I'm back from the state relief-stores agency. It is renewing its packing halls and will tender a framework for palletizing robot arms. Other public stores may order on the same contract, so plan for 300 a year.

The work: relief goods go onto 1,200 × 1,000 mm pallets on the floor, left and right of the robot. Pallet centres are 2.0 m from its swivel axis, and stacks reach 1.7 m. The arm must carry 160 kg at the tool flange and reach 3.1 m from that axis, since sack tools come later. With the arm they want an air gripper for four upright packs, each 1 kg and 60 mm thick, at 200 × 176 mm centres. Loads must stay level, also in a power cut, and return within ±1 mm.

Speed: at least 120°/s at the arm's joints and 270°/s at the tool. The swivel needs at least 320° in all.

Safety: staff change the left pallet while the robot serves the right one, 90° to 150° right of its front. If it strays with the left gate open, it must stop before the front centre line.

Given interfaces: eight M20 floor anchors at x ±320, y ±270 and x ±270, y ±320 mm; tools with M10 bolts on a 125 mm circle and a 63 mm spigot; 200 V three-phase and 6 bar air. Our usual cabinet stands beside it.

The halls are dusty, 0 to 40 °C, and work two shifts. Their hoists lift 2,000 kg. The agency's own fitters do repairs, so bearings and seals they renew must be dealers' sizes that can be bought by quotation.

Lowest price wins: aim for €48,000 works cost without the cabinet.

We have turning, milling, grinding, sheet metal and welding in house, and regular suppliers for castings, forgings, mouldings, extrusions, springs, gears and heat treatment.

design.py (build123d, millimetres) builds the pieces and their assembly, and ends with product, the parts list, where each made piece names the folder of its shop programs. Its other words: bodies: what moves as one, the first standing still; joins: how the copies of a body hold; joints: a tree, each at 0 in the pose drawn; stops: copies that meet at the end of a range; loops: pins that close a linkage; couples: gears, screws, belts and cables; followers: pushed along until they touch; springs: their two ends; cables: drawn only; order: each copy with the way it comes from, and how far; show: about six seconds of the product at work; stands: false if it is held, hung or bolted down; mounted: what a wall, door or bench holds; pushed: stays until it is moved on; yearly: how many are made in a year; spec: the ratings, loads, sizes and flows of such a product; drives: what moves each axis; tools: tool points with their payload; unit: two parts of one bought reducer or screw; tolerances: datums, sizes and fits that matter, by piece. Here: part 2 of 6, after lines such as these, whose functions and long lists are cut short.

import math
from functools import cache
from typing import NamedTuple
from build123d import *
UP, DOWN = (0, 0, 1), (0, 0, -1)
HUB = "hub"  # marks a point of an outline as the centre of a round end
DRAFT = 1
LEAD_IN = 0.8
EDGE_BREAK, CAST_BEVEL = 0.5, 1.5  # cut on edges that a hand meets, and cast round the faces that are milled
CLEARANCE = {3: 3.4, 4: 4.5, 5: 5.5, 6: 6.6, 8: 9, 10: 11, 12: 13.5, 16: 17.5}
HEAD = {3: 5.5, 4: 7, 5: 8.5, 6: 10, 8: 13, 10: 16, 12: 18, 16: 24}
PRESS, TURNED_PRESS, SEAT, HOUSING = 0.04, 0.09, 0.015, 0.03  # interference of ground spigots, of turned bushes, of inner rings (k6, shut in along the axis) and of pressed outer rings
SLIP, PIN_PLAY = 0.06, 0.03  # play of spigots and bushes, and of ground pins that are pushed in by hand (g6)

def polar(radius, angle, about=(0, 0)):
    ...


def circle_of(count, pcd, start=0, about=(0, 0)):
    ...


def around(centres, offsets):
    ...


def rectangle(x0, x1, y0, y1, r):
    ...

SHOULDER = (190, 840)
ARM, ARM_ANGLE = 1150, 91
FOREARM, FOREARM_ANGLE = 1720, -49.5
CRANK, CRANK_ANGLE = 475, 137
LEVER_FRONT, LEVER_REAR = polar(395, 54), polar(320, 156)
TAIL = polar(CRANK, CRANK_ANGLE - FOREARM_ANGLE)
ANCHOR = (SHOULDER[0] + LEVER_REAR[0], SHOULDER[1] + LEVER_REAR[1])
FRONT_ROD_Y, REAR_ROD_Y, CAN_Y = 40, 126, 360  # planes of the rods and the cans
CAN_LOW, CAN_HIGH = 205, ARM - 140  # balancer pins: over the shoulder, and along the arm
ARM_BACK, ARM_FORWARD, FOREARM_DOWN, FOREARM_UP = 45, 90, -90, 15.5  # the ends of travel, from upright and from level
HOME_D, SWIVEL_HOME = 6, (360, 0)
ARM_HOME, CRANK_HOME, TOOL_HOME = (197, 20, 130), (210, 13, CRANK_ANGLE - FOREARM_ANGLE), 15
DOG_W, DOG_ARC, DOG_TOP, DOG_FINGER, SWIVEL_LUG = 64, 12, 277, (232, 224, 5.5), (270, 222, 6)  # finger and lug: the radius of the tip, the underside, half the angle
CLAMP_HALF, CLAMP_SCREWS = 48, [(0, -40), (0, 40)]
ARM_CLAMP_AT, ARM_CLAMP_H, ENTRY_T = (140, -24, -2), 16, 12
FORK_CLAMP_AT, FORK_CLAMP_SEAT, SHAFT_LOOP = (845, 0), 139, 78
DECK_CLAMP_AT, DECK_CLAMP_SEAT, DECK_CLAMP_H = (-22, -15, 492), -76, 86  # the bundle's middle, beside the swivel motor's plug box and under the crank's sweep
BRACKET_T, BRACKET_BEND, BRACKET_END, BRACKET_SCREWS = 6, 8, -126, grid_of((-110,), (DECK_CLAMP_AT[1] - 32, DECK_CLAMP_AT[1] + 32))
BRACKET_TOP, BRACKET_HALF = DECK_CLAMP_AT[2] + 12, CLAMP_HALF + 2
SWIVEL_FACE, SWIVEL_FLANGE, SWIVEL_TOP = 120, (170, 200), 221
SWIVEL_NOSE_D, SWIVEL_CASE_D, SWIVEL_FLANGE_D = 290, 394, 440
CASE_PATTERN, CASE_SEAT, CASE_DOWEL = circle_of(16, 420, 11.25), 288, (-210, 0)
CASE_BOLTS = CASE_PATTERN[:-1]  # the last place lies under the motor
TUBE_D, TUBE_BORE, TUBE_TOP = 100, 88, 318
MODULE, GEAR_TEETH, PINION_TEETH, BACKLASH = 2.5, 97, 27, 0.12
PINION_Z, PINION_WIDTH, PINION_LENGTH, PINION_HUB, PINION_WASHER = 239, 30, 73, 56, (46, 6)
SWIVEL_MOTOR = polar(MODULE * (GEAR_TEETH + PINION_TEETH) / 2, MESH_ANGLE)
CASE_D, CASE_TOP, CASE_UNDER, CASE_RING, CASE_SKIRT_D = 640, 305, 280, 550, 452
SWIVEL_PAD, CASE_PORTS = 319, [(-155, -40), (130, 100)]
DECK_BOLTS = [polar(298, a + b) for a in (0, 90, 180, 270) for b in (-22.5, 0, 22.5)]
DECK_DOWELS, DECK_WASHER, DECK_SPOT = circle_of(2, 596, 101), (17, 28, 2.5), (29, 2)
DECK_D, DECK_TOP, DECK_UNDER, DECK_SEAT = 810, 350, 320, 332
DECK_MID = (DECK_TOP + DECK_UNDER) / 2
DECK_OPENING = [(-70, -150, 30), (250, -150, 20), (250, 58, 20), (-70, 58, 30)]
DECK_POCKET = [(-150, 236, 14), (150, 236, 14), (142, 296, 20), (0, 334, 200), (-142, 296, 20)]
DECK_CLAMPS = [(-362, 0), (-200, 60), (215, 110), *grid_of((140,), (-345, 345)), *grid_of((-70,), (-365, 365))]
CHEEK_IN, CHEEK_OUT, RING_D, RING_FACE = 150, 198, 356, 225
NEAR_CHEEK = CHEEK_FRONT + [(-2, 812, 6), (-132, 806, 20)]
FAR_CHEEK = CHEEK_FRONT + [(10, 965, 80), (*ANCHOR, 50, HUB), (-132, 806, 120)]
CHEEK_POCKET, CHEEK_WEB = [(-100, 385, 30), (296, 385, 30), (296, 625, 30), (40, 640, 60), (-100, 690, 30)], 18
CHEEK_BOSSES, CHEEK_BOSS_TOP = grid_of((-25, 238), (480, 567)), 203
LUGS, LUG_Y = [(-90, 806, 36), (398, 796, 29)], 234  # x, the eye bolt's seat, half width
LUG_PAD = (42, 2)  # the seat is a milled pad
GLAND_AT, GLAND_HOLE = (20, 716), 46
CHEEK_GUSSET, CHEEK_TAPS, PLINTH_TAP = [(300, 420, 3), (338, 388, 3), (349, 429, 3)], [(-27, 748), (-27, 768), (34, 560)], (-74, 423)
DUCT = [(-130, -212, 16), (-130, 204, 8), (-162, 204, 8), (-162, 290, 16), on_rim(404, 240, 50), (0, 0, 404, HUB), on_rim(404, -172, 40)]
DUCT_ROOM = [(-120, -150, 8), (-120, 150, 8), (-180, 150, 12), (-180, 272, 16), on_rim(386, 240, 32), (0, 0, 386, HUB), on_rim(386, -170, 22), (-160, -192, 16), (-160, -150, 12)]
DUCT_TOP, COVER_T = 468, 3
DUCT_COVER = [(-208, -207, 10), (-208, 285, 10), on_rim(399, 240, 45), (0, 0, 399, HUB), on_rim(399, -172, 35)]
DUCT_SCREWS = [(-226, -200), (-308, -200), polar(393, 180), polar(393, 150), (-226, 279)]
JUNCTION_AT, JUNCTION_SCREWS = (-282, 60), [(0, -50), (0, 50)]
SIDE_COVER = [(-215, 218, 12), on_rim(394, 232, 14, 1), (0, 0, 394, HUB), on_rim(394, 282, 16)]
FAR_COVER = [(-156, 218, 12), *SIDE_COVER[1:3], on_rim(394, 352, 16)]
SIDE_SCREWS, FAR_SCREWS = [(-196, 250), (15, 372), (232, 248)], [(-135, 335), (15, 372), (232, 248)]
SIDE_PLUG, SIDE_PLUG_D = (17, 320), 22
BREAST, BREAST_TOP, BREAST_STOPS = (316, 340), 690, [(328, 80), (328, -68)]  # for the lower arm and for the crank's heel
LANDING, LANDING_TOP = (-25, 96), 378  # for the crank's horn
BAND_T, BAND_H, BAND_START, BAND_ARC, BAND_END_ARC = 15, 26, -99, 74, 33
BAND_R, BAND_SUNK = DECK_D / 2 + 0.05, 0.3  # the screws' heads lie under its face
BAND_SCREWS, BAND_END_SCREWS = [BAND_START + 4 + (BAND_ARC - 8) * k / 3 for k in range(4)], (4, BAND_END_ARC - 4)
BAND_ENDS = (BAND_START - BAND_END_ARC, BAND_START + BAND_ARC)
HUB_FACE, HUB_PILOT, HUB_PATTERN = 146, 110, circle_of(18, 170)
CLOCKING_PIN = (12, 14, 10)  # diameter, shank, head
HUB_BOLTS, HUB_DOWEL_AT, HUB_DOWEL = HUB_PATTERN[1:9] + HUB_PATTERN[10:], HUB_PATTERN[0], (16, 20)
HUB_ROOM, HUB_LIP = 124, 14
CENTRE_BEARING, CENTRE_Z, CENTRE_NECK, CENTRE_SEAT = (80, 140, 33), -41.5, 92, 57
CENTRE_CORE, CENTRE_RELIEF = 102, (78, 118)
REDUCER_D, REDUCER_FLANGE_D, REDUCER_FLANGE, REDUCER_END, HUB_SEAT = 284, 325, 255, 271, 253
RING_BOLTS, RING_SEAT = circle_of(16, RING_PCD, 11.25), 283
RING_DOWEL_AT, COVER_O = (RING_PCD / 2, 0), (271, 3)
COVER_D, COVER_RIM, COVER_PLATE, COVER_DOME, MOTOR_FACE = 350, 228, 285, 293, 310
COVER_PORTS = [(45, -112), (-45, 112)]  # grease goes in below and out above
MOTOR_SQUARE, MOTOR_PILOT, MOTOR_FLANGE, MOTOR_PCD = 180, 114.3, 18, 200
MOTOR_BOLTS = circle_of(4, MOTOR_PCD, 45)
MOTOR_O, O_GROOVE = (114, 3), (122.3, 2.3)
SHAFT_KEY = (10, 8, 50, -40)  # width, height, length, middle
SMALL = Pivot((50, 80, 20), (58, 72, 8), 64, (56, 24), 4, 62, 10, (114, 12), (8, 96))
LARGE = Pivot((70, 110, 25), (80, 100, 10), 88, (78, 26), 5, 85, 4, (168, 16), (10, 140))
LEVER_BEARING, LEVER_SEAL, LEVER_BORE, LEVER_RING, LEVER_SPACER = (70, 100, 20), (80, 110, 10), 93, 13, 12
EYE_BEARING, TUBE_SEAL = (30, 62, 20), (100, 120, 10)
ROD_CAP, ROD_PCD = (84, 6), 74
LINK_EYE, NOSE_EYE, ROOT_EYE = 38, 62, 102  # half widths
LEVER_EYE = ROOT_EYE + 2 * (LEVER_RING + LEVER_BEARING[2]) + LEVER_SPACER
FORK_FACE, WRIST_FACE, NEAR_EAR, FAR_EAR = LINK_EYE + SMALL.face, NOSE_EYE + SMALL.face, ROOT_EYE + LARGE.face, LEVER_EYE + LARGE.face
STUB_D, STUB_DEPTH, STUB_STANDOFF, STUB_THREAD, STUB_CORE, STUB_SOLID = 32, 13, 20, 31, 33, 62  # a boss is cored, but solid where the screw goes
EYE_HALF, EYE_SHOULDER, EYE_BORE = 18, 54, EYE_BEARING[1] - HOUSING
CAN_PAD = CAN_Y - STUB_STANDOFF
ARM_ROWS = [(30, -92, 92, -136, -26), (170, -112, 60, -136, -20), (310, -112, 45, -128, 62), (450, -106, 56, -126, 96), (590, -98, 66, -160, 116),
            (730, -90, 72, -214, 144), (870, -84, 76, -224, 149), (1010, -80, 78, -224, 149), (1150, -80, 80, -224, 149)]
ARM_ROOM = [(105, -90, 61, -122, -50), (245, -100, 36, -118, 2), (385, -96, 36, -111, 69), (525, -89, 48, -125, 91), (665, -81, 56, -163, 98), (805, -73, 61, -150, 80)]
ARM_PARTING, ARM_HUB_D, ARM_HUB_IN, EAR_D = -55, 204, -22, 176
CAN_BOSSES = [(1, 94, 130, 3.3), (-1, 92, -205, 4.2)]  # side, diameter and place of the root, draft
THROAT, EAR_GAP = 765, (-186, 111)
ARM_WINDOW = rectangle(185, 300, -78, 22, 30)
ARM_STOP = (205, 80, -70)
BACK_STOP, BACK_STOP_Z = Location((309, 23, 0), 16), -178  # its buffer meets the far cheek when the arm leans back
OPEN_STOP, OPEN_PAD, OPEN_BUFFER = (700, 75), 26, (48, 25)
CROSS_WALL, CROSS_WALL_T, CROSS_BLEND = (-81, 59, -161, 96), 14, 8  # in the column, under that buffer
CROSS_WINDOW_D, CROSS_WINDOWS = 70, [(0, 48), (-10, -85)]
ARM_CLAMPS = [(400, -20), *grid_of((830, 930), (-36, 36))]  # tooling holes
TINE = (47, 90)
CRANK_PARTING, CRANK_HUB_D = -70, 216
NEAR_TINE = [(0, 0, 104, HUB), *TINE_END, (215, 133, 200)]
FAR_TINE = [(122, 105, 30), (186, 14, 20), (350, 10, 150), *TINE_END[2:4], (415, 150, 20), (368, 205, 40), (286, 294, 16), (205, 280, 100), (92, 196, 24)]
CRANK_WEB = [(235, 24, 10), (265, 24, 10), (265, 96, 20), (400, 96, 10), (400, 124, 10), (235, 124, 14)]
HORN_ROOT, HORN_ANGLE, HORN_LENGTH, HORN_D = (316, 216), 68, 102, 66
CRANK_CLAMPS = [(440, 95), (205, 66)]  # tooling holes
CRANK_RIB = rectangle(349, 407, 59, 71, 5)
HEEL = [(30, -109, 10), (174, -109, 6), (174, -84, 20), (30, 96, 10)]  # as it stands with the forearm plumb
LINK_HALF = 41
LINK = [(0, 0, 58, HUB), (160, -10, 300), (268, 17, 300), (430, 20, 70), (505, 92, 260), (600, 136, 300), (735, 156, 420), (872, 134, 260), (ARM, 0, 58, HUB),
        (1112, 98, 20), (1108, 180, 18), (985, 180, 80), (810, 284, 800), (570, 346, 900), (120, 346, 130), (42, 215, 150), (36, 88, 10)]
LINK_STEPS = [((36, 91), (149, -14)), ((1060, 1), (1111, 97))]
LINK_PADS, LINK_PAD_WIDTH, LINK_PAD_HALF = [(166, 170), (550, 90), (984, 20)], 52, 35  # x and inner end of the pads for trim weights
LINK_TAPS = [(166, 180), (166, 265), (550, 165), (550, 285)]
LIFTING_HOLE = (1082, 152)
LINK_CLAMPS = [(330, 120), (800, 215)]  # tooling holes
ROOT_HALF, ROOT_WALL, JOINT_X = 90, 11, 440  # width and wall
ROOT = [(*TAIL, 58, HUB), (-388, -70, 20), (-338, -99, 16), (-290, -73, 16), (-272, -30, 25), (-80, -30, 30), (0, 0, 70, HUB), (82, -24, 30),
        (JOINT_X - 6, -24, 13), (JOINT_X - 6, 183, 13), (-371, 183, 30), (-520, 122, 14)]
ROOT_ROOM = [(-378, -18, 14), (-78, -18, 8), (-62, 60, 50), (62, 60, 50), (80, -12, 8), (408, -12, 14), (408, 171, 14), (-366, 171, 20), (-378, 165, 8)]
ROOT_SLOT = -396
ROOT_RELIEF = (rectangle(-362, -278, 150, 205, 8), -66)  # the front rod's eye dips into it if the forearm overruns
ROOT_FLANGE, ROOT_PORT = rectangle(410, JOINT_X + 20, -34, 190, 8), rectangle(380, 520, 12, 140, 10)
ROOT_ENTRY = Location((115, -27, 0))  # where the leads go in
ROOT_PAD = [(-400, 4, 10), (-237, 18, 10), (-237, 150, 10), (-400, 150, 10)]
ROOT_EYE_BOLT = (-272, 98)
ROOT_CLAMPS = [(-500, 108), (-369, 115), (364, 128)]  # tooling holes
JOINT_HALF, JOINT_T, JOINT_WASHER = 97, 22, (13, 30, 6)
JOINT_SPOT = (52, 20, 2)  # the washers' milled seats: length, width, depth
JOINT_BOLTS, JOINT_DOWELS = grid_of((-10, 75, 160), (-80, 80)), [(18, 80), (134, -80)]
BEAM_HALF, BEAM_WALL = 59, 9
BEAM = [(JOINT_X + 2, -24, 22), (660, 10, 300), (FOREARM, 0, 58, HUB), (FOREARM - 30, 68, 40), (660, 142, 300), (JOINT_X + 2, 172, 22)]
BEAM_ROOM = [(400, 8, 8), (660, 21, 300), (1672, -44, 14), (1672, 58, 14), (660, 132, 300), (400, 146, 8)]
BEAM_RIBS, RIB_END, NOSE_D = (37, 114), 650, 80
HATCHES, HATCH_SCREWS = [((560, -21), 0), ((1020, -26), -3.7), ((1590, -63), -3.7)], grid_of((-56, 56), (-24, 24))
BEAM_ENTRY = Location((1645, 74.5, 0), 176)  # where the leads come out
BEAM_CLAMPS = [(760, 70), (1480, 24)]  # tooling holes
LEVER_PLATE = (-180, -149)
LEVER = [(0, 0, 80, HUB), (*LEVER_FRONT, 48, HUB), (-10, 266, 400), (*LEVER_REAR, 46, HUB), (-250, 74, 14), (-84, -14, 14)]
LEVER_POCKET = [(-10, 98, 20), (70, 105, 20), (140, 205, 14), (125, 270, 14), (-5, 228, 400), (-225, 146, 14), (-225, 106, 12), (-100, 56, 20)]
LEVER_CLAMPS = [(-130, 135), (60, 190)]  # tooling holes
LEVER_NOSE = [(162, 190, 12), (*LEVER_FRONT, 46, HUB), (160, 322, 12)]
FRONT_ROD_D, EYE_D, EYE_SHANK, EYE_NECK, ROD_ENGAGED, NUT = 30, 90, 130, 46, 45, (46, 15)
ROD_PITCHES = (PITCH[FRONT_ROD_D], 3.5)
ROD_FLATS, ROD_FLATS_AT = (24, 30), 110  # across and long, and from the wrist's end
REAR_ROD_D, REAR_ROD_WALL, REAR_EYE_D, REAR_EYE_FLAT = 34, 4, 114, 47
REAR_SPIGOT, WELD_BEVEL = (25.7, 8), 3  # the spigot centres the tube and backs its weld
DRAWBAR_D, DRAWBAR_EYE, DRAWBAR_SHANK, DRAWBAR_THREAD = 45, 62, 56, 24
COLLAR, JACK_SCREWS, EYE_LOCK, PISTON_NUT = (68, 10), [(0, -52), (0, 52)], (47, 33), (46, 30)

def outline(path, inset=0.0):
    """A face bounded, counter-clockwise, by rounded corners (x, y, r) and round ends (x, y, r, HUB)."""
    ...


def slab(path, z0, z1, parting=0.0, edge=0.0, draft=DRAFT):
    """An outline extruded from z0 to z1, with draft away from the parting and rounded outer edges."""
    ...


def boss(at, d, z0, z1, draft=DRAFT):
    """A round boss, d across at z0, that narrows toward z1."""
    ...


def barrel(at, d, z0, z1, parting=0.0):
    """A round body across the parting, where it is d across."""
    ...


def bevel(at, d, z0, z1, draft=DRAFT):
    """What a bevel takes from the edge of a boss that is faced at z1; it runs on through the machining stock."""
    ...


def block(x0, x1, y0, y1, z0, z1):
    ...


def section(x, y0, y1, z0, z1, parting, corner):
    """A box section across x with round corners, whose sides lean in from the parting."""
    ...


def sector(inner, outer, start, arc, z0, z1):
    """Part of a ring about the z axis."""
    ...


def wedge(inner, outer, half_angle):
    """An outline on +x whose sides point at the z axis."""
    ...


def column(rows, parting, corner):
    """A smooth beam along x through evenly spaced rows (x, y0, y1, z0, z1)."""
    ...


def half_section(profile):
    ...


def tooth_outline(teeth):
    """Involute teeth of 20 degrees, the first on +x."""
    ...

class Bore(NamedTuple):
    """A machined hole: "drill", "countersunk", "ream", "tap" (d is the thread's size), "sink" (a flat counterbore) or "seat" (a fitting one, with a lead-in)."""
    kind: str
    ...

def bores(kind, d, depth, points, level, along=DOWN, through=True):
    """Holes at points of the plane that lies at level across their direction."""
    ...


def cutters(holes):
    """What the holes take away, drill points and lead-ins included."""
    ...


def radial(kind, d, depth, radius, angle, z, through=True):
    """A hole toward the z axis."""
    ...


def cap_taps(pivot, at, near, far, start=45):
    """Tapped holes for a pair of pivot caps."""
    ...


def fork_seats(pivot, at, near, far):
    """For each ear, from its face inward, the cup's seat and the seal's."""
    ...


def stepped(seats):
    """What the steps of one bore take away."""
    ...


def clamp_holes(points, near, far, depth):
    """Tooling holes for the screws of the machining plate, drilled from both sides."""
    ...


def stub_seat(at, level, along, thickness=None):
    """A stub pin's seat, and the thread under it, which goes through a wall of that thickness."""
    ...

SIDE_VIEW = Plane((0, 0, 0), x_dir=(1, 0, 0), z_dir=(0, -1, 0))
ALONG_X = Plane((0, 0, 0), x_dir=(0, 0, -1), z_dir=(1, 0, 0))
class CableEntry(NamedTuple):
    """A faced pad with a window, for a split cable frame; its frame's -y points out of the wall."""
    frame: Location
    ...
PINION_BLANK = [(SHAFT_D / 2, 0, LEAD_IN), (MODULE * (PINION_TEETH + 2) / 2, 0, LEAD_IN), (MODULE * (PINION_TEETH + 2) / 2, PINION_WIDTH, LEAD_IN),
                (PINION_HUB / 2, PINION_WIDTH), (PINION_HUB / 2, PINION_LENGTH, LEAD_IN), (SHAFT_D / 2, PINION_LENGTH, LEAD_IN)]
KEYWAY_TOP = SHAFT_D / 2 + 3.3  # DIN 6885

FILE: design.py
def make_pinion():
    with BuildPart() as pinion:
        revolve(half_section(PINION_BLANK), Axis.Z)
        extrude(tooth_outline(PINION_TEETH), amount=PINION_LENGTH, dir=UP, mode=Mode.INTERSECT)
        add(block(0, KEYWAY_TOP, -SHAFT_KEY[0] / 2, SHAFT_KEY[0] / 2, 0, PINION_LENGTH), mode=Mode.SUBTRACT)
    return pinion.part


def pinion_washer_blank():
    """Draws the pinion against the shoulder of the motor's shaft."""
    with BuildSketch() as blank:
        Circle(PINION_WASHER[0] / 2)
        Circle(CLEARANCE[10] / 2, mode=Mode.SUBTRACT)
    return blank.sketch


def make_pinion_washer():
    with BuildPart() as washer:
        extrude(pinion_washer_blank(), amount=PINION_WASHER[1])
    return washer.part


def motor_seat(at, face, depth):
    """Pilot bore with its O-ring groove."""
    return bores("seat", MOTOR_PILOT, depth - O_GROOVE[1], [at], face - O_GROOVE[1]) + bores("sink", *O_GROOVE, [at], face)


CASE_WEB, CASE_MOTOR_BOLTS = CASE_TOP - 5, around([SWIVEL_MOTOR], MOTOR_BOLTS)
CASE_CLAMPS = bores("tap", 10, CASE_WEB - CASE_UNDER - 4, CASE_PORTS, CASE_WEB)
CASE_HOLES = [*bores("drill", CLEARANCE[12], CASE_SEAT - SWIVEL_FLANGE[1] + 1, CASE_BOLTS, CASE_SEAT), *bores("tap", 16, CASE_TOP - CASE_UNDER, DECK_BOLTS, CASE_TOP),
              *bores("tap", 12, 21, CASE_MOTOR_BOLTS, SWIVEL_PAD, through=False), *bores("ream", 12, 14, DECK_DOWELS, CASE_TOP, through=False),
              *bores("ream", 12, 14, [CASE_DOWEL], SWIVEL_FLANGE[1], UP, False)]
CASE_SEATS = [*motor_seat(SWIVEL_MOTOR, SWIVEL_PAD, SWIVEL_PAD - CASE_UNDER), *bores("sink", 20, CASE_TOP - CASE_SEAT, CASE_BOLTS[1:-1], CASE_TOP),
              *bores("sink", 20, SWIVEL_PAD - CASE_SEAT, [CASE_BOLTS[0], CASE_BOLTS[-1]], SWIVEL_PAD),
              *bores("seat", TUBE_SEAL[1], TUBE_SEAL[2], [(0, 0)], CASE_WEB), *bores("seat", SWIVEL_CASE_D, 24, [(0, 0)], SWIVEL_FLANGE[1], UP)]


def gear_case_casting(stock=0):
    mx, my = SWIVEL_MOTOR
    with BuildPart() as case:
        add(boss((0, 0), CASE_D, CASE_UNDER, CASE_TOP + stock))
        add(boss((0, 0), CASE_RING, CASE_TOP + 10, CASE_WEB, 5), mode=Mode.SUBTRACT)
        add(slab(rectangle(mx - 84, mx + 92, my - 92, my + 92, 20), CASE_WEB - 1, SWIVEL_PAD + stock, CASE_WEB - 1))
        add(boss((0, 0), CASE_SKIRT_D, CASE_UNDER, SWIVEL_FLANGE[1] - stock))
        add(Rot(0, 0, 180) * slab(wedge(CASE_SKIRT_D / 2 - 15, SWIVEL_LUG[0], SWIVEL_LUG[2]), SWIVEL_LUG[1], CASE_UNDER, CASE_UNDER))
        add(boss((0, 0), SWIVEL_CASE_D - 4, SWIVEL_FLANGE[1] - 10, CASE_UNDER + 4), mode=Mode.SUBTRACT)
        add([boss((0, 0), TUBE_D + 8, CASE_TOP + 10, CASE_UNDER), boss(SWIVEL_MOTOR, MOTOR_PILOT - 6, SWIVEL_PAD + 10, CASE_UNDER + 3)], mode=Mode.SUBTRACT)
    return case.part


def make_gear_case():
    with BuildPart() as case:
        add(gear_case_casting())
        for holes in (CASE_SEATS[:1], CASE_SEATS[1:], CASE_HOLES + CASE_CLAMPS):
            add(cutters(holes), mode=Mode.SUBTRACT)
    return case.part


# ---- Turntable

SIDE_POINTS = FAR_SCREWS + [(x, -y) for x, y in SIDE_SCREWS]
RING_POINTS = around([SHOULDER], RING_BOLTS)
RING_SEATS = [h for s in (-1, 1) for h in bores("seat", REDUCER_D, RING_FACE - CHEEK_IN + 1, [SHOULDER], s * RING_FACE, (0, -s, 0))]
DECK_BOTTOM = CASE_TOP + 4
BAND_END_PLACES = [start + a for start in BAND_ENDS for a in BAND_END_SCREWS]
TURNTABLE_CLAMPS = [*bores("drill", 9, DECK_TOP - DECK_BOTTOM + 1, DECK_CLAMPS, DECK_TOP),
                    *(h for s in (-1, 1) for h in bores("tap", 10, CHEEK_BOSS_TOP - CHEEK_OUT + CHEEK_WEB, CHEEK_BOSSES, s * CHEEK_BOSS_TOP, (0, -s, 0)))]
GLAND_HOLES = [h for s in (-1, 1) for h in bores("drill", GLAND_HOLE, CHEEK_OUT - CHEEK_IN + 1, [GLAND_AT], s * CHEEK_OUT, (0, -s, 0))]
RING_DOWEL_HOLES = [Bore("ream", (SHOULDER[0] - s * RING_DOWEL_AT[0], s * RING_FACE, SHOULDER[1]), (0, -s, 0), *CLOCKING_PIN[:2], False) for s in (-1, 1)]
ANCHOR_SEAT, ANCHOR_TAP = stub_seat(ANCHOR, REAR_ROD_Y + STUB_STANDOFF, (0, 1, 0), CHEEK_OUT - REAR_ROD_Y - STUB_STANDOFF)
DECK_HOLES, DECK_SPOTS = bores("drill", CLEARANCE[16], DECK_SEAT - CASE_TOP + 1, DECK_BOLTS, CASE_TOP, UP), bores("sink", *DECK_SPOT, DECK_BOLTS, DECK_SEAT)
HOME_HOLES = [*bores("ream", HOME_D, DECK_TOP - DECK_UNDER, [SWIVEL_HOME], DECK_TOP),
              *(h for s, (radius, angle, home) in ((1, ARM_HOME), (-1, CRANK_HOME))
                for h in bores("ream", HOME_D, CHEEK_OUT - CHEEK_IN, [polar(radius, angle + home, SHOULDER)], s * CHEEK_OUT, (0, -s, 0)))]
TURNTABLE_HOLES = [*GLAND_HOLES, *HOME_HOLES, *DECK_HOLES, *RING_DOWEL_HOLES, *bores("ream", 12, 14, DECK_DOWELS, CASE_TOP, UP, False),
                   *bores("tap", 6, 12, SIDE_POINTS, DECK_TOP, through=False), *bores("tap", 6, 12, DUCT_SCREWS, DUCT_TOP, through=False),
                   *bores("tap", 10, 24, BREAST_STOPS, BREAST_TOP, through=False), ANCHOR_TAP,
                   *bores("tap", 6, 12, BRACKET_SCREWS, DECK_TOP, through=False), *bores("tap", 6, 10, CHEEK_TAPS, -CHEEK_OUT, (0, 1, 0), False),
                   *bores("tap", 6, 12, [PLINTH_TAP], -CHEEK_OUT - 14, (0, 1, 0), False),
                   *(h for a in BAND_SCREWS + BAND_END_PLACES for h in radial("tap", 6, 14, DECK_D / 2, a, DECK_MID, False)),
                   *(h for s in (-1, 1) for h in bores("tap", 12, 26, RING_POINTS, s * RING_FACE, (0, -s, 0), False)),
                   *(h for s in (-1, 1) for x, top, _ in LUGS for h in bores("tap", 20, 36, [(x, s * LUG_Y)], top, through=False))]


def cheek(path, side, stock):
    """One cheek in side view: 1 the near one, -1 the far one."""
    span = lambda a, b: sorted((side * a, side * b))
    with BuildPart() as wall:
        add(slab(path, *span(CHEEK_IN, CHEEK_OUT), side * (CHEEK_IN + 10), 7))
        add(boss(SHOULDER, RING_D, side * CHEEK_OUT, side * (RING_FACE + stock)))
        add([boss(p, 42, side * CHEEK_OUT, side * CHEEK_BOSS_TOP, 20) for p in CHEEK_BOSSES])
        for x, top, half in LUGS:
            add(slab(rectangle(x - half, x + half, top - 66, top + 8, 8), *span(CHEEK_OUT - 20, LUG_Y + 28), side * CHEEK_IN, 5) & block(x - 50, x + 50, top - 90, top - LUG_PAD[1], -300, 300))
            add(Solid.make_cylinder(LUG_PAD[0] / 2, LUG_PAD[1] + stock, Plane((x, top - LUG_PAD[1], side * LUG_Y), z_dir=(0, 1, 0))))
        add(slab(rectangle(-150, 66, DECK_SEAT, 456, 14), *span(CHEEK_OUT - 10, CHEEK_OUT + 14), side * CHEEK_IN, 8))
        add(slab(CHEEK_POCKET, *span(CHEEK_IN - 1, CHEEK_OUT - CHEEK_WEB), side * (CHEEK_IN - 1), 10, 5), mode=Mode.SUBTRACT)
        add(boss(SHOULDER, REDUCER_D - 6, side * (CHEEK_IN - 1), side * (RING_FACE + 10), 0), mode=Mode.SUBTRACT)
    return wall.part


def turntable_casting(stock=0):
    with BuildPart() as table:
        add(barrel((0, 0), DECK_D + 2 * stock, DECK_UNDER, DECK_TOP, DECK_MID) if stock else boss((0, 0), DECK_D, DECK_UNDER, DECK_TOP, 0))
        if not stock:
            chamfer(table.edges().filter_by(GeomType.CIRCLE), EDGE_BREAK)
        add(boss((0, 0), CASE_D, DECK_UNDER, CASE_TOP - stock))
        add(boss((0, 0), CASE_RING, CASE_TOP - 10, DECK_BOTTOM, 5), mode=Mode.SUBTRACT)
        add(slab(DUCT, DECK_TOP - 2, DUCT_TOP, DECK_TOP - 2, 4))
        add(slab(DUCT_ROOM, DECK_TOP, DUCT_TOP + 1, DUCT_TOP + 1), mode=Mode.SUBTRACT)
        add([SIDE_VIEW * cheek(NEAR_CHEEK, 1, stock), SIDE_VIEW * cheek(FAR_CHEEK, -1, stock)])
        add(SIDE_VIEW * boss(ANCHOR, 70, -CHEEK_IN - 1, stock - REAR_ROD_Y - STUB_STANDOFF))
        add(SIDE_VIEW * slab(CHEEK_GUSSET, CHEEK_OUT - 8, CHEEK_OUT + 9, CHEEK_OUT - 8, 1))
        add(slab(rectangle(*BREAST, -CHEEK_IN - 12, CHEEK_IN + 12, 6), DECK_TOP - 2, BREAST_TOP - 20, DECK_TOP - 2, 0, 0.3))
        add([*(boss(p, 54, DECK_TOP - 2, BREAST_TOP, 0.3) for p in BREAST_STOPS), boss(LANDING, 66, DECK_TOP - 2, LANDING_TOP, 5)])
        pocket = slab(DECK_POCKET, DECK_SEAT, DECK_TOP + 1, DECK_TOP + 1, 4)
        add([pocket, Rot(0, 0, 180) * pocket, *(boss(p, DECK_SPOT[0] + 6, DECK_TOP + 1, DECK_SEAT, 3) for p in DECK_BOLTS if abs(p[1]) < CHEEK_IN)], mode=Mode.SUBTRACT)
        add([slab(DECK_OPENING, CASE_TOP - 10, DECK_TOP + 1, DECK_TOP + 1), *(boss(p, 32, DECK_TOP + 1, CASE_TOP - 10) for p in CASE_PORTS)], mode=Mode.SUBTRACT)
    return table.part


def make_turntable():
    with BuildPart() as table:
        add(turntable_casting())
        add(cutters([*RING_SEATS, *DECK_SPOTS, ANCHOR_SEAT]), mode=Mode.SUBTRACT)
        add(cutters(TURNTABLE_HOLES + TURNTABLE_CLAMPS), mode=Mode.SUBTRACT)
    return table.part


def band_holes(angles):
    return [h for a in angles for h in radial("countersunk", CLEARANCE[6], BAND_T + 1, BAND_R + BAND_T, a, 0)]


def band(start, arc, screws, edge=0):
    with BuildPart() as strip:
        add(sector(BAND_R, BAND_R + BAND_T, start, arc, -BAND_H / 2, BAND_H / 2))
        if edge:
            chamfer(strip.edges().filter_by(GeomType.CIRCLE).group_by(SortBy.RADIUS)[-1], edge)
        add(cutters(band_holes(screws)), mode=Mode.SUBTRACT)
    return strip.part


def make_rim_band():
    """The zone switch's cam, on the machined rim. It is sensed only while the arm stands 81 to 155 degrees to the right of the base's front."""
    return band(BAND_START, BAND_ARC, BAND_SCREWS, EDGE_BREAK)


def make_band_end():
    """Of plastic and held by plastic screws, so that the switch does not sense it."""
    return band(0, BAND_END_ARC, BAND_END_SCREWS)


def cover_blank(path, holes, d=CLEARANCE[6]):
    with BuildSketch() as blank:
        add(outline(path))
        with Locations(holes):
            Circle(d / 2, mode=Mode.SUBTRACT)
    return blank.sketch


def opened_blank(path, holes, at, d):
    with BuildSketch() as blank:
        add(cover_blank(path, holes))
        with Locations(at):
            Circle(d / 2, mode=Mode.SUBTRACT)
    return blank.sketch


def broken_plate(blank, thickness, sides=(1,)):
    """A plate whose outline is chamfered on its upper face (1), its lower face (-1) or both."""
    with BuildPart() as plate:
        extrude(blank, amount=thickness)
        faces = plate.faces().sort_by(Axis.Z)
        chamfer([edge for side in sides for edge in faces[-1 if side > 0 else 0].outer_wire().edges()], EDGE_BREAK)
    return plate.part


def side_cover_blank():
    return opened_blank(SIDE_COVER, SIDE_SCREWS, SIDE_PLUG, SIDE_PLUG_D)


def make_side_cover():
    return broken_plate(side_cover_blank(), COVER_T, (-1,))


BRACKET_HOLES = [*bores("drill", CLEARANCE[6], BRACKET_T, BRACKET_SCREWS, DECK_TOP + BRACKET_T),
                 *bores("drill", CLEARANCE[6], BRACKET_T, [(DECK_CLAMP_AT[1] + v, DECK_CLAMP_AT[2]) for _, v in CLAMP_SCREWS], DECK_CLAMP_SEAT, (-1, 0, 0))]


def make_harness_bracket():
    """An angle that holds the harness's upper clamp high over the deck."""
    with BuildPart() as bracket:
        with BuildSketch(Plane.XZ.offset(-DECK_CLAMP_AT[1])):
            add(outline(rectangle(BRACKET_END - 20, DECK_CLAMP_SEAT, DECK_TOP, BRACKET_TOP + 20, BRACKET_BEND + BRACKET_T)))
            add(outline(rectangle(BRACKET_END - 40, DECK_CLAMP_SEAT - BRACKET_T, DECK_TOP + BRACKET_T, BRACKET_TOP + 40, BRACKET_BEND)), mode=Mode.SUBTRACT)
            with Locations((BRACKET_END, DECK_TOP)):
                Rectangle(DECK_CLAMP_SEAT - BRACKET_END, BRACKET_TOP - DECK_TOP, align=Align.MIN, mode=Mode.INTERSECT)
        extrude(amount=BRACKET_HALF, both=True)
        add(cutters(BRACKET_HOLES), mode=Mode.SUBTRACT)
    return bracket.part


def make_far_cover():
    return broken_plate(cover_blank(FAR_COVER, FAR_SCREWS), COVER_T)


def duct_cover_blank():
    return opened_blank(DUCT_COVER, DUCT_SCREWS + around([JUNCTION_AT], JUNCTION_SCREWS), JUNCTION_AT, 30)


def make_duct_cover():
    return broken_plate(duct_cover_blank(), COVER_T)


COVER_INSIDE = REDUCER_END + 4
COVER_CLAMPS = bores("tap", 10, COVER_DOME - COVER_INSIDE, COVER_PORTS, COVER_DOME)
COVER_HOLES = [*bores("drill", CLEARANCE[12], RING_SEAT - REDUCER_FLANGE + 1, RING_BOLTS, RING_SEAT), *bores("tap", 12, 21, MOTOR_BOLTS, MOTOR_FACE, through=False),
               *bores("sink", 20, COVER_PLATE - RING_SEAT, RING_BOLTS, COVER_PLATE)]
COVER_STUB, COVER_TAP = stub_seat((0, CAN_LOW), CAN_PAD, DOWN)
COVER_SEATS = [*motor_seat((0, 0), MOTOR_FACE, MOTOR_FACE - COVER_INSIDE), COVER_STUB,
               *bores("seat", REDUCER_FLANGE_D, REDUCER_FLANGE - COVER_RIM, [(0, 0)], COVER_RIM, UP)]


def cover_core():
    return boss((0, CAN_LOW), STUB_CORE, COVER_RIM - 20, CAN_PAD - STUB_SOLID, 0)


def motor_cover_casting(stock=0):
    """Closes the reducer, seats the motor and carries the balancer's lower pin."""
    with BuildPart() as cover:
        add(slab([(0, 0, COVER_D / 2, HUB), (48, 172, 20), (0, CAN_LOW, 46, HUB), (-48, 172, 20)], COVER_RIM, COVER_PLATE, COVER_RIM, 5))
        add(boss((0, 0), 280, COVER_PLATE, COVER_DOME, 30))
        add(slab(rectangle(-95, 95, -95, 95, 18), COVER_PLATE, MOTOR_FACE + stock, COVER_PLATE))
        add(boss((0, CAN_LOW), 78, COVER_PLATE, CAN_PAD + stock, 4))
        add(boss((0, 0), REDUCER_FLANGE_D - 5, COVER_RIM - 1, REDUCER_FLANGE - 3), mode=Mode.SUBTRACT)
        add(boss((0, 0), 262, COVER_RIM, COVER_INSIDE), mode=Mode.SUBTRACT)
        add([boss((0, 0), MOTOR_PILOT - 6, MOTOR_FACE + 10, COVER_INSIDE - 1), cover_core()], mode=Mode.SUBTRACT)
    return cover.part


def make_motor_cover():
    with BuildPart() as cover:
        add(motor_cover_casting())
        for holes in (COVER_SEATS[:1], COVER_SEATS[1:], COVER_HOLES[:20] + COVER_CLAMPS, [*COVER_HOLES[20:], COVER_TAP]):
            add(cutters(holes), mode=Mode.SUBTRACT)
    return cover.part


# ---- Lower arm

ARM_CLAMP_HOLES = clamp_holes(ARM_CLAMPS, 150, -225, 125)
ARM_PILOT = bores("seat", HUB_PILOT, HUB_LIP + 1, [(0, 0)], -HUB_FACE, UP)
ARM_CENTRE = bores("seat", CENTRE_BEARING[1] - HOUSING, ARM_HUB_IN - CENTRE_Z + CENTRE_BEARING[2] / 2, [(0, 0)], ARM_HUB_IN)
EAR_SEATS, ARM_STUBS = fork_seats(LARGE, (ARM, 0), NEAR_EAR, -FAR_EAR), [stub_seat((CAN_HIGH, 0), s * CAN_PAD, (0, 0, -s)) for s in (1, -1)]
FORK_CLAMP_POINTS = around([FORK_CLAMP_AT], CLAMP_SCREWS)

FORK_CLAMP_SINKS = bores("sink", HEAD[6] + 1, ARM_ROWS[-1][-1] - FORK_CLAMP_SEAT, FORK_CLAMP_POINTS, ARM_ROWS[-1][-1])
BACK_BUFFER = BACK_STOP * Location(Plane((0, 0, BACK_STOP_Z), z_dir=(0, 1, 0)))
OPEN_SEAT = Pos(*OPEN_STOP, ARM_PARTING) * Rot(DRAFT, 0, 0) * Location(Plane((0, 0, -ARM_PARTING), z_dir=(0, 1, 0)))  # as cast, in the link's plane
ARM_HOLES = [*cap_taps(LARGE, (ARM, 0), NEAR_EAR, -FAR_EAR), *(tap for _, tap in ARM_STUBS),
             *bores("tap", 16, 38, HUB_BOLTS, -HUB_FACE, UP, False), *bores("ream", HUB_DOWEL[0], HUB_DOWEL[1] + 1, [HUB_DOWEL_AT], -HUB_FACE, UP, False),
             *bores("tap", 6, 12, around([ARM_CLAMP_AT[:2]], CLAMP_SCREWS), ARM_CLAMP_AT[2], through=False),
             *bores("drill", CLEARANCE[6], FORK_CLAMP_SEAT - EAR_GAP[1] + 1, FORK_CLAMP_POINTS, FORK_CLAMP_SEAT),
             *bores("tap", 10, 24, [ARM_STOP[::2]], ARM_STOP[1], (0, -1, 0), False),
             *(Bore("tap", tuple(seat.position), tuple(-Plane(seat).z_dir), 10, 24, False) for seat in (BACK_BUFFER, OPEN_SEAT)),
             *bores("ream", HOME_D, 12, [polar(*ARM_HOME[:2])], ARM_STOP[2] - 36, UP, False)]


@cache
def arm_body(stock=0):
    with BuildPart() as body:
        add(column(ARM_ROWS, ARM_PARTING, 24))
        add(barrel((0, 0), ARM_HUB_D, -HUB_FACE - stock, ARM_HUB_IN, ARM_PARTING))
        add(barrel((ARM, 0), EAR_D, -FAR_EAR - stock, NEAR_EAR + stock, ARM_PARTING))
        add([boss((CAN_HIGH, 0), d, root, s * (CAN_PAD + stock), draft) for s, d, root, draft in CAN_BOSSES])
        add([bevel((0, 0), ARM_HUB_D, ARM_PARTING, -HUB_FACE), *(bevel((ARM, 0), EAR_D, ARM_PARTING, z) for z in (NEAR_EAR, -FAR_EAR)),
             *(bevel((CAN_HIGH, 0), d, root, s * CAN_PAD, draft) for s, d, root, draft in CAN_BOSSES)], mode=Mode.SUBTRACT)
        add(slab(rectangle(ARM_STOP[0] - 36, ARM_STOP[0] + 36, 30, ARM_STOP[1] + 3, 8), ARM_STOP[2] - 36, ARM_STOP[2] + 36, ARM_PARTING))
        add(BACK_STOP * slab(rectangle(-34, 34, -42, 3, 8), BACK_STOP_Z - 34, BACK_STOP_Z + 62, BACK_STOP_Z + 62))
        add(slab(rectangle(OPEN_STOP[0] - OPEN_PAD, OPEN_STOP[0] + OPEN_PAD, OPEN_STOP[1] - 12, OPEN_STOP[1], 2), ARM_PARTING, OPEN_PAD, ARM_PARTING))
        add([boss(p, 24, ARM_HUB_IN - 12, ARM_CLAMP_AT[2], 3) for p in around([ARM_CLAMP_AT[:2]], CLAMP_SCREWS)])
    return body.part


def cross_wall():
    """Keeps the column square as the fork twists it, and backs the opening buffer. The core runs through both windows, the wrist's leads through the near one."""
    x, (y0, y1, z0, z1) = OPEN_STOP[0], CROSS_WALL
    blend = [polar(CROSS_BLEND, angle, (CROSS_WALL_T / 2 + CROSS_BLEND, CROSS_BLEND)) for angle in (180, 210, 240, 270)]
    with BuildPart() as wall:
        with BuildSketch(Plane.YZ.offset(x)):
            Rectangle(ARM_HUB_D, 2 * FAR_EAR)
            with Locations(CROSS_WINDOWS):
                Circle(CROSS_WINDOW_D / 2, mode=Mode.SUBTRACT)
        extrude(amount=CROSS_WALL_T / 2 + CROSS_BLEND - 1, both=True)
        add([Solid.make_loft([section(x + s * u, y0 + v, y1 - v, z0 + v, z1 - v, ARM_PARTING - 15, 13) for u, v in blend]) for s in (1, -1)], mode=Mode.SUBTRACT)
        fillet(wall.edges().filter_by(GeomType.CIRCLE), 4)
    return wall.part


@cache
def arm_room():
    """The hollow of the column, the gap of the fork and the cored bores."""
    with BuildPart() as room:
        add(slab(rectangle(THROAT - 20, ARM + 140, -135, 135, 20), EAR_GAP[0] - 10, EAR_GAP[1] + 10, ARM_PARTING))
        extrude(Plane.XZ * outline(rectangle(THROAT, ARM + 300, *EAR_GAP, 55)), amount=200, both=True, mode=Mode.INTERSECT)
        add(column(ARM_ROOM, ARM_PARTING - 15, 13))
        add([cross_wall(), OPEN_SEAT * boss((0, 0), 24, 0, -36, 0)], mode=Mode.SUBTRACT)
        add(slab(ARM_WINDOW, ARM_PARTING - 10, 110, ARM_PARTING - 10))
        add(boss((ARM, 0), LARGE.lip, -FAR_EAR - 25, NEAR_EAR + 25, 0))
        add(boss((CAN_HIGH, 0), STUB_CORE, STUB_SOLID - CAN_PAD, CAN_PAD - STUB_SOLID, 0))
    return room.part


def arm_hub_core():
    """Wide inside the hub, with a lip for the reducer's pilot at its face."""
    return barrel((0, 0), HUB_ROOM, HUB_LIP - HUB_FACE, ARM_HUB_IN + 20, ARM_PARTING).fuse(boss((0, 0), HUB_PILOT - 5, HUB_LIP - HUB_FACE, -HUB_FACE - 25))


def make_lower_arm():
    with BuildPart() as arm:
        add(arm_body())
        add([arm_room(), arm_hub_core()], mode=Mode.SUBTRACT)
        add([Pos(*ARM_STOP) * block(-45, 45, 0, 10, -45, 45), BACK_STOP * block(-45, 45, 0, 10, BACK_STOP_Z - 45, BACK_STOP_Z + 34)], mode=Mode.SUBTRACT)
        add([*map(stepped, EAR_SEATS), *cutters(ARM_PILOT + ARM_CENTRE + FORK_CLAMP_SINKS + [seat for seat, _ in ARM_STUBS])], mode=Mode.SUBTRACT)
        add(cutters(ARM_HOLES + ARM_CLAMP_HOLES), mode=Mode.SUBTRACT)
    return arm.part


CENTRE_END, CENTRE_SHOULDER = HUB_FACE - 8.1, CENTRE_Z + CENTRE_BEARING[2] / 2 + 1  # the reducer's pilot shuts the shaft in; the bearing floats on it
CENTRE_SHAFT = [(0, CENTRE_Z - 20), ((CENTRE_BEARING[0] - PIN_PLAY) / 2, CENTRE_Z - 20, 2), ((CENTRE_BEARING[0] - PIN_PLAY) / 2, CENTRE_SHOULDER), (CENTRE_NECK / 2, CENTRE_SHOULDER, 1),
                (CENTRE_NECK / 2, CENTRE_SEAT), ((HUB_PILOT - PIN_PLAY) / 2, CENTRE_SEAT, 1), ((HUB_PILOT - PIN_PLAY) / 2, CENTRE_END, 1), (0, CENTRE_END)]
CENTRE_PULLER = bores("tap", 12, 24, [(0, 0)], CENTRE_END, through=False)


def make_centre_shaft():
    return turned(CENTRE_SHAFT, CENTRE_PULLER)


# ---- Crank and rear link

HORN_WAY = (*polar(1, HORN_ANGLE), 0)
HORN_TIP = (*polar(HORN_LENGTH, HORN_ANGLE, HORN_ROOT), CRANK_PARTING)
CRANK_CLAMP_HOLES = clamp_holes(CRANK_CLAMPS, TINE[1], -TINE[1], TINE[1])
CRANK_PILOT, CRANK_SEATS = bores("seat", HUB_PILOT, HUB_FACE - CENTRE_SEAT, [(0, 0)], HUB_FACE), fork_seats(SMALL, (CRANK, 0), FORK_FACE, -FORK_FACE)
CRANK_HOLES = [*cap_taps(SMALL, (CRANK, 0), FORK_FACE, -FORK_FACE), *bores("ream", HOME_D, 12, [polar(*CRANK_HOME[:2])], TINE[1], through=False),
               *bores("tap", 16, 38, HUB_BOLTS, HUB_FACE, through=False), *bores("ream", HUB_DOWEL[0], HUB_DOWEL[1] + 1, [HUB_DOWEL_AT], HUB_FACE, through=False),
               Bore("tap", HORN_TIP, tuple(-v for v in HORN_WAY), 10, 24, False)]


def fork_core(at):
    return boss(at, SMALL.lip, -FORK_FACE - 25, FORK_FACE + 25, 0)


def crank_cores():
    return [boss((0, 0), CENTRE_CORE, CRANK_PARTING - 10, HUB_FACE + 25, 0).fuse(boss((0, 0), HUB_ROOM, *CENTRE_RELIEF, 0)), fork_core((CRANK, 0))]


def crank_casting(stock=0):
    with BuildPart() as crank:
        add(slab(NEAR_TINE, *TINE, TINE[0], 6))
        add(slab(FAR_TINE, -TINE[1], -TINE[0], CRANK_PARTING, 6))
        extrude(Plane.XY.offset(-TINE[0] - 1) * outline(CRANK_WEB), amount=2 * TINE[0] + 2)
        add(boss((0, 0), CRANK_HUB_D, TINE[0], HUB_FACE + stock))
        add([Rot(0, 0, FOREARM_ANGLE - FOREARM_DOWN - CRANK_ANGLE) * slab(HEEL, *TINE, TINE[0], 6), slab(CRANK_RIB, TINE[1] - 1, FORK_FACE, TINE[1] - 1, 0, 15)])
        add([boss((CRANK, 0), SMALL.cap[0] + 2, s * (TINE[1] - 8), s * (FORK_FACE + stock)) for s in (-1, 1)])
        horn = Plane((*HORN_ROOT, CRANK_PARTING), z_dir=HORN_WAY)
        add(Solid.make_cylinder(HORN_D / 2, HORN_LENGTH + stock, horn))
        add([bevel((0, 0), CRANK_HUB_D, TINE[0], HUB_FACE), horn * bevel((0, 0), HORN_D, 0, HORN_LENGTH, 0),
             *(bevel((CRANK, 0), SMALL.cap[0] + 2, s * (TINE[1] - 8), s * FORK_FACE) for s in (-1, 1))], mode=Mode.SUBTRACT)
    return crank.part


def make_crank():
    with BuildPart() as crank:
        add(crank_casting())
        add(crank_cores(), mode=Mode.SUBTRACT)
        add([*map(stepped, CRANK_SEATS), *cutters(CRANK_PILOT + CRANK_HOLES + CRANK_CLAMP_HOLES)], mode=Mode.SUBTRACT)
    return crank.part


LINK_CLAMP_HOLES = bores("drill", 9, 2 * LINK_HALF + 1, LINK_CLAMPS, LINK_HALF)
LINK_HOLES = [*bores("ream", SMALL.bearing[0], 2 * LINK_EYE, [(0, 0), (ARM, 0)], LINK_EYE), *bores("drill", 18, 2 * LINK_HALF + 1, [LIFTING_HOLE], LINK_HALF),
              *(h for s in (-1, 1) for h in bores("tap", 12, 20, LINK_TAPS, s * LINK_PAD_HALF, (0, 0, -s), False))]


def link_casting():
    """Solid, since it is the forearm's counterweight."""
    return slab(LINK, -LINK_HALF, LINK_HALF, 0, 6)


def make_rear_link():
    with BuildPart() as link:
        add(link_casting())
        with BuildSketch(mode=Mode.PRIVATE) as eyes:
            for a, b in LINK_STEPS:
                with Locations(Location(((a[0] + b[0]) / 2, (a[1] + b[1]) / 2, 0), math.degrees(math.atan2(b[1] - a[1], b[0] - a[0])))):
                    Rectangle(200, 170, align=(Align.CENTER, Align.MAX))
        with BuildSketch(mode=Mode.PRIVATE) as pads:
            with Locations([(x, y + 200) for x, y in LINK_PADS]):
                SlotCenterToCenter(400, LINK_PAD_WIDTH, rotation=90)
        for recesses, floor in ((eyes, LINK_EYE), (pads, LINK_PAD_HALF)):
            for s in (-1, 1):
                extrude(Pos(0, 0, s * floor) * recesses.sketch, amount=LINK_HALF - floor, dir=(0, 0, s), mode=Mode.SUBTRACT)
                extrude(Pos(0, 0, s * (LINK_HALF - EDGE_BREAK)) * recesses.sketch, amount=2 * EDGE_BREAK, dir=(0, 0, s), taper=-45, mode=Mode.SUBTRACT)
        add(cutters(LINK_HOLES + LINK_CLAMP_HOLES), mode=Mode.SUBTRACT)
    return link.part


# ---- Forearm

ROOT_CABLES, BEAM_CABLES = CableEntry(ROOT_ENTRY), CableEntry(BEAM_ENTRY)
ROOT_CLAMP_HOLES = clamp_holes(ROOT_CLAMPS, FORK_FACE, -FORK_FACE, FORK_FACE)
TAIL_SEATS = fork_seats(SMALL, TAIL, FORK_FACE, -FORK_FACE)
ROOT_HOLES = [*bores("ream", LARGE.bearing[0], 2 * ROOT_EYE, [(0, 0)], ROOT_EYE),
              *cap_taps(SMALL, TAIL, FORK_FACE, -FORK_FACE), *bores("tap", 12, 26, JOINT_BOLTS, JOINT_X, (-1, 0, 0), False),
              *bores("ream", 12, 14, JOINT_DOWELS, JOINT_X, (-1, 0, 0), False), *bores("tap", 12, FORK_FACE - ROOT_HALF + ROOT_WALL, [ROOT_EYE_BOLT], FORK_FACE),
              *ROOT_CABLES.taps()]


def root_body(stock=0):
    with BuildPart() as body:
        add([slab(ROOT, -ROOT_HALF, ROOT_HALF, 0, 8), ROOT_CABLES.pad()])
        add(slab([(min(x, JOINT_X + 4), y, r) for x, y, r in ROOT_FLANGE], -JOINT_HALF, JOINT_HALF, 0, 3))
        for s in (-1, 1):
            add(boss(TAIL, SMALL.cap[0] - 2, s * (ROOT_HALF - 10), s * (FORK_FACE + stock)))
            add(boss((0, 0), 92, s * (ROOT_HALF - 1), s * (ROOT_EYE + stock), 3))
            add(slab(ROOT_PAD, *sorted((s * (ROOT_HALF - 1), s * FORK_FACE)), s * (ROOT_HALF - 1), 0, 20))
    return body.part


def root_room():
    """The hollow, the slot of the tail and the cable ways."""
    with BuildPart() as room:
        add(slab(ROOT_ROOM, ROOT_WALL - ROOT_HALF, ROOT_HALF - ROOT_WALL, 0, 5))
        add(slab(rectangle(-600, ROOT_SLOT, -170, 240, 10), -TINE[0], TINE[0], 0, 6))
        add([slab(rectangle(-420, -360, 30, 130, 10), -35, 35, 0, 6), slab(ROOT_PORT, -50, 50, 0, 6), ROOT_CABLES.window(), fork_core(TAIL)])
        add(slab(ROOT_RELIEF[0], ROOT_RELIEF[1], 0, 0))
    return room.part


def make_forearm_root():
    with BuildPart() as root:
        add(root_body())
        add([root_room(), ROOT_CABLES.facing(), block(JOINT_X, JOINT_X + 20, -100, 250, -120, 120)], mode=Mode.SUBTRACT)
        add([*map(stepped, TAIL_SEATS), *cutters(ROOT_HOLES + ROOT_CLAMP_HOLES)], mode=Mode.SUBTRACT)
    return root.part


HATCH_PLANES = [Plane((*p, 0), x_dir=(*polar(1, slope), 0), z_dir=(*polar(1, slope - 90), 0)) for p, slope in HATCHES]
JOINT_SPOT_X, JOINT_SPOT_Z = JOINT_X + JOINT_T + JOINT_SPOT[1] / 2, JOINT_BOLTS[1][1] - JOINT_WASHER[1] / 2 - 1
BEAM_CLAMP_HOLES = bores("drill", 9, 2 * BEAM_HALF + 1, BEAM_CLAMPS, BEAM_HALF)
BEAM_HOLES = [*bores("ream", SMALL.bearing[0], 2 * NOSE_EYE, [(FOREARM, 0)], NOSE_EYE), *bores("drill", CLEARANCE[12], JOINT_T + 1, JOINT_BOLTS, JOINT_X, (1, 0, 0)),
              *bores("ream", 12, 12, JOINT_DOWELS, JOINT_X, (1, 0, 0), False), *BEAM_CABLES.taps(),
              *(Bore("tap", tuple(plane.from_local_coords((*p, 0))), tuple(-plane.z_dir), 6, 12, False) for plane in HATCH_PLANES for p in HATCH_SCREWS)]


def beam_body(stock=0):
    with BuildPart() as body:
        add([slab(BEAM, -BEAM_HALF, BEAM_HALF, 0, 16), BEAM_CABLES.pad()])
        add(slab(rectangle(JOINT_X - 4, JOINT_X + JOINT_T + 14, -30, 178, 8), -JOINT_HALF, JOINT_HALF, 0, 3) & block(0, JOINT_X + JOINT_T + JOINT_SPOT[2], -100, 250, -120, 120))
        for y in BEAM_RIBS:
            add(slab(rectangle(JOINT_X + 8, RIB_END + 20, y - 8, y + 8, 5), -JOINT_HALF, JOINT_HALF)
                & extrude(Plane.XZ * Face(Wire.make_polygon([(JOINT_X, 98), (JOINT_X, -98), (RIB_END + 12, 2 - BEAM_HALF), (RIB_END + 12, BEAM_HALF - 2)])), amount=200, both=True, mode=Mode.PRIVATE))
        add([boss((FOREARM, 0), NOSE_D, s * (BEAM_HALF - 2), s * (NOSE_EYE + stock), 3) for s in (-1, 1)])
        add([bevel((FOREARM, 0), NOSE_D, s * (BEAM_HALF - 2), s * NOSE_EYE, 3) for s in (-1, 1)], mode=Mode.SUBTRACT)
        add([Location((*p, 0), slope) * slab(rectangle(-68, 68, -3, 34, 6), -36, 36) for p, slope in HATCHES])
    return body.part


def beam_room():
    """The hollow, with three hatches underneath and the cable exit at the nose."""
    with BuildPart() as room:
        add(slab(BEAM_ROOM, BEAM_WALL - BEAM_HALF, BEAM_HALF - BEAM_WALL, 0, 6))
        add([Location((*p, 0), slope) * slab(rectangle(-44, 44, -45, 55, 10), -24, 24, 0, 6) for p, slope in HATCHES])
        add(BEAM_CABLES.window())
    return room.part


def make_forearm_beam():
    with BuildPart() as beam:
        add(beam_body())
        add(beam_room(), mode=Mode.SUBTRACT)
        add([block(JOINT_X - 20, JOINT_X, -100, 250, -120, 120), BEAM_CABLES.facing(), *(plane * block(-80, 80, -40, 40, 0, 10) for plane in HATCH_PLANES)], mode=Mode.SUBTRACT)
        with BuildSketch(Plane.XY.offset(JOINT_SPOT_Z), Plane.XY.offset(-JOINT_HALF)):
            with Locations([(JOINT_SPOT_X, y) for y, _ in JOINT_BOLTS[::2]]):
                SlotOverall(*JOINT_SPOT[:2], rotation=90)
        extrude(amount=JOINT_HALF - JOINT_SPOT_Z, mode=Mode.SUBTRACT)
        add(cutters(BEAM_HOLES + BEAM_CLAMP_HOLES), mode=Mode.SUBTRACT)
    return beam.part


def hatch_cover_blank():
    return cover_blank(rectangle(-66, 66, -35, 35, 8), HATCH_SCREWS)


def make_hatch_cover():
    with BuildPart() as cover:
        extrude(hatch_cover_blank(), amount=COVER_T)
    return cover.part


# ---- Levelling lever and tie rods

LEVER_HUB = (LEVER_PLATE[0], -ROOT_EYE - 1)
LEVER_WEB = LEVER_PLATE[1] - 14
LEVER_CLAMP_HOLES = bores("drill", 9, 15, LEVER_CLAMPS, LEVER_PLATE[1])
LEVER_MID = -(ROOT_EYE + LEVER_EYE) / 2
LEVER_SEAL_AT, LEVER_CONE_AT = (LEVER_EYE - ROOT_EYE) / 2 - 1 - LEVER_SEAL[2], LEVER_SPACER / 2 + LEVER_BEARING[2]  # from the hub's middle
LEVER_SEATS = [[*bores("seat", LEVER_SEAL[1], s * (face - LEVER_MID) - LEVER_SEAL_AT, [(0, 0)], face, (0, 0, -s)),
                *bores("seat", LEVER_BEARING[1] - HOUSING, LEVER_SEAL_AT - LEVER_SPACER / 2, [(0, 0)], LEVER_MID + s * LEVER_SEAL_AT, (0, 0, -s))]
               for s, face in ((1, LEVER_HUB[1]), (-1, LEVER_HUB[0]))]
LEVER_STUBS = [stub_seat(LEVER_FRONT, -FRONT_ROD_Y - STUB_STANDOFF, DOWN), stub_seat(LEVER_REAR, -REAR_ROD_Y - STUB_STANDOFF, DOWN, -LEVER_PLATE[0] - REAR_ROD_Y - STUB_STANDOFF)]
LEVER_NIPPLE = (74.8, -30, LEVER_MID)  # radius, angle, z: it feeds both bearings from between them
LEVER_HOLES = [*(tap for _, tap in LEVER_STUBS), *radial("tap", 6, 30, *LEVER_NIPPLE)]


def lever_room():
    """Pockets in the back, and the cored bores."""
    under = LEVER_PLATE[0] - 1
    return [slab(LEVER_POCKET, under, LEVER_WEB, under, 5, 5), boss((196, 268), 46, under, -ROOT_HALF - 36, 6),
            boss((0, 0), LEVER_BORE, under, -80, 0), boss(LEVER_FRONT, STUB_CORE, under, -FRONT_ROD_Y - STUB_STANDOFF - STUB_SOLID, 0)]


def lever_body(stock=0):
    """A flat triangle on the far side; its front corner reaches over the forearm to the rod."""
    with BuildPart() as lever:
        add(slab(LEVER, *LEVER_PLATE, LEVER_PLATE[0], 5))
        add(boss((0, 0), 150, LEVER_PLATE[1] - 1, LEVER_HUB[1] + stock, 3))
        add(slab(LEVER_NOSE, LEVER_PLATE[1] - 8, -ROOT_HALF - 16, LEVER_PLATE[1] - 8, 4, 7))
        add(boss(LEVER_FRONT, 76, -ROOT_HALF - 20, stock - FRONT_ROD_Y - STUB_STANDOFF, 4))
        add(boss(LEVER_REAR, 70, LEVER_PLATE[1] - 1, stock - REAR_ROD_Y - STUB_STANDOFF, 3))
    return lever.part


def make_elbow_lever():
    with BuildPart() as lever:
        add(lever_body())
        add(lever_room(), mode=Mode.SUBTRACT)
        add([*map(stepped, LEVER_SEATS), *cutters([seat for seat, _ in LEVER_STUBS])], mode=Mode.SUBTRACT)
        add(cutters(LEVER_HOLES + LEVER_CLAMP_HOLES), mode=Mode.SUBTRACT)
    return lever.part


EYE_SEATS = [*bores("seat", EYE_BORE, EYE_HALF + EYE_BEARING[2] / 2, [(0, 0)], EYE_HALF), *bores("sink", EYE_SHOULDER, EYE_HALF - EYE_BEARING[2] / 2 + 1, [(0, 0)], -EYE_HALF, UP)]
ROD_CAP_TAPS = bores("tap", 5, 12, circle_of(4, ROD_PCD, 45), EYE_HALF, through=False)
ROD_EYE_HOLES, COARSE_EYE_HOLES = ([Bore("tap", (EYE_SHANK, 0, 0), (-1, 0, 0), FRONT_ROD_D, ROD_ENGAGED + 3 * pitch, False, pitch)] for pitch in ROD_PITCHES)
DRAWBAR_EYE_HOLES = [*bores("tap", DRAWBAR_THREAD, DRAWBAR_EYE - 26, [(0, 0)], DRAWBAR_EYE, (-1, 0, 0)), *bores("tap", 6, EYE_LOCK[1] - 10, [(EYE_LOCK[0], 0)], EYE_LOCK[1], (0, -1, 0))]


def rod_eye_casting(stock=0):
    with BuildPart() as eye:
        add(barrel((0, 0), EYE_D, -EYE_HALF - stock, EYE_HALF + stock))
        neck = [(0, 38), (EYE_HALF - 0.5, 38), (EYE_HALF - 0.5, 47), (EYE_NECK / 2, 55), (EYE_NECK / 2, EYE_SHANK + stock), (0, EYE_SHANK + stock)]
        revolve(ALONG_X * half_section(neck), Axis.X)
    return eye.part


def tapped_eye(thread):
    with BuildPart() as eye:
        add(rod_eye_casting())
        for holes in (EYE_SEATS[:1], EYE_SEATS[1:], ROD_CAP_TAPS + thread):
            add(cutters(holes), mode=Mode.SUBTRACT)
    return eye.part


def make_rod_eye():
    return tapped_eye(ROD_EYE_HOLES)


def make_coarse_rod_eye():
    return tapped_eye(COARSE_EYE_HOLES)


FRONT_ROD_LENGTH = FOREARM - 2 * (EYE_SHANK - ROD_ENGAGED)
FRONT_ROD_THREAD = ROD_ENGAGED + NUT[1] + 8
REAR_ROD_LENGTH = ARM - 2 * REAR_EYE_FLAT
REAR_EYE = [(EYE_SHOULDER / 2, -EYE_HALF, 0.5), (REAR_EYE_D / 2, -EYE_HALF, 1), (REAR_EYE_D / 2, EYE_HALF, 1), (EYE_BORE / 2, EYE_HALF, LEAD_IN),
            (EYE_BORE / 2, -EYE_BEARING[2] / 2), (EYE_SHOULDER / 2, -EYE_BEARING[2] / 2)]


def make_front_rod():
    with BuildPart() as rod:
        revolve(half_section([(0, 0), (FRONT_ROD_D / 2, 0, 1.5), (FRONT_ROD_D / 2, FRONT_ROD_LENGTH, 1.5), (0, FRONT_ROD_LENGTH)]), Axis.Z)
        with Locations([(0, s * (ROD_FLATS[0] / 2 + 5), FRONT_ROD_LENGTH - ROD_FLATS_AT) for s in (-1, 1)]):
            Box(FRONT_ROD_D, 10, ROD_FLATS[1], mode=Mode.SUBTRACT)
    return rod.part


def make_rear_rod():
    with BuildPart() as rod:
        with BuildSketch():
            Circle(REAR_ROD_D / 2)
            Circle(REAR_ROD_D / 2 - REAR_ROD_WALL, mode=Mode.SUBTRACT)
        extrude(amount=REAR_ROD_LENGTH)
        chamfer(rod.edges().filter_by(GeomType.CIRCLE).group_by(SortBy.RADIUS)[-1], WELD_BEVEL)
    return rod.part
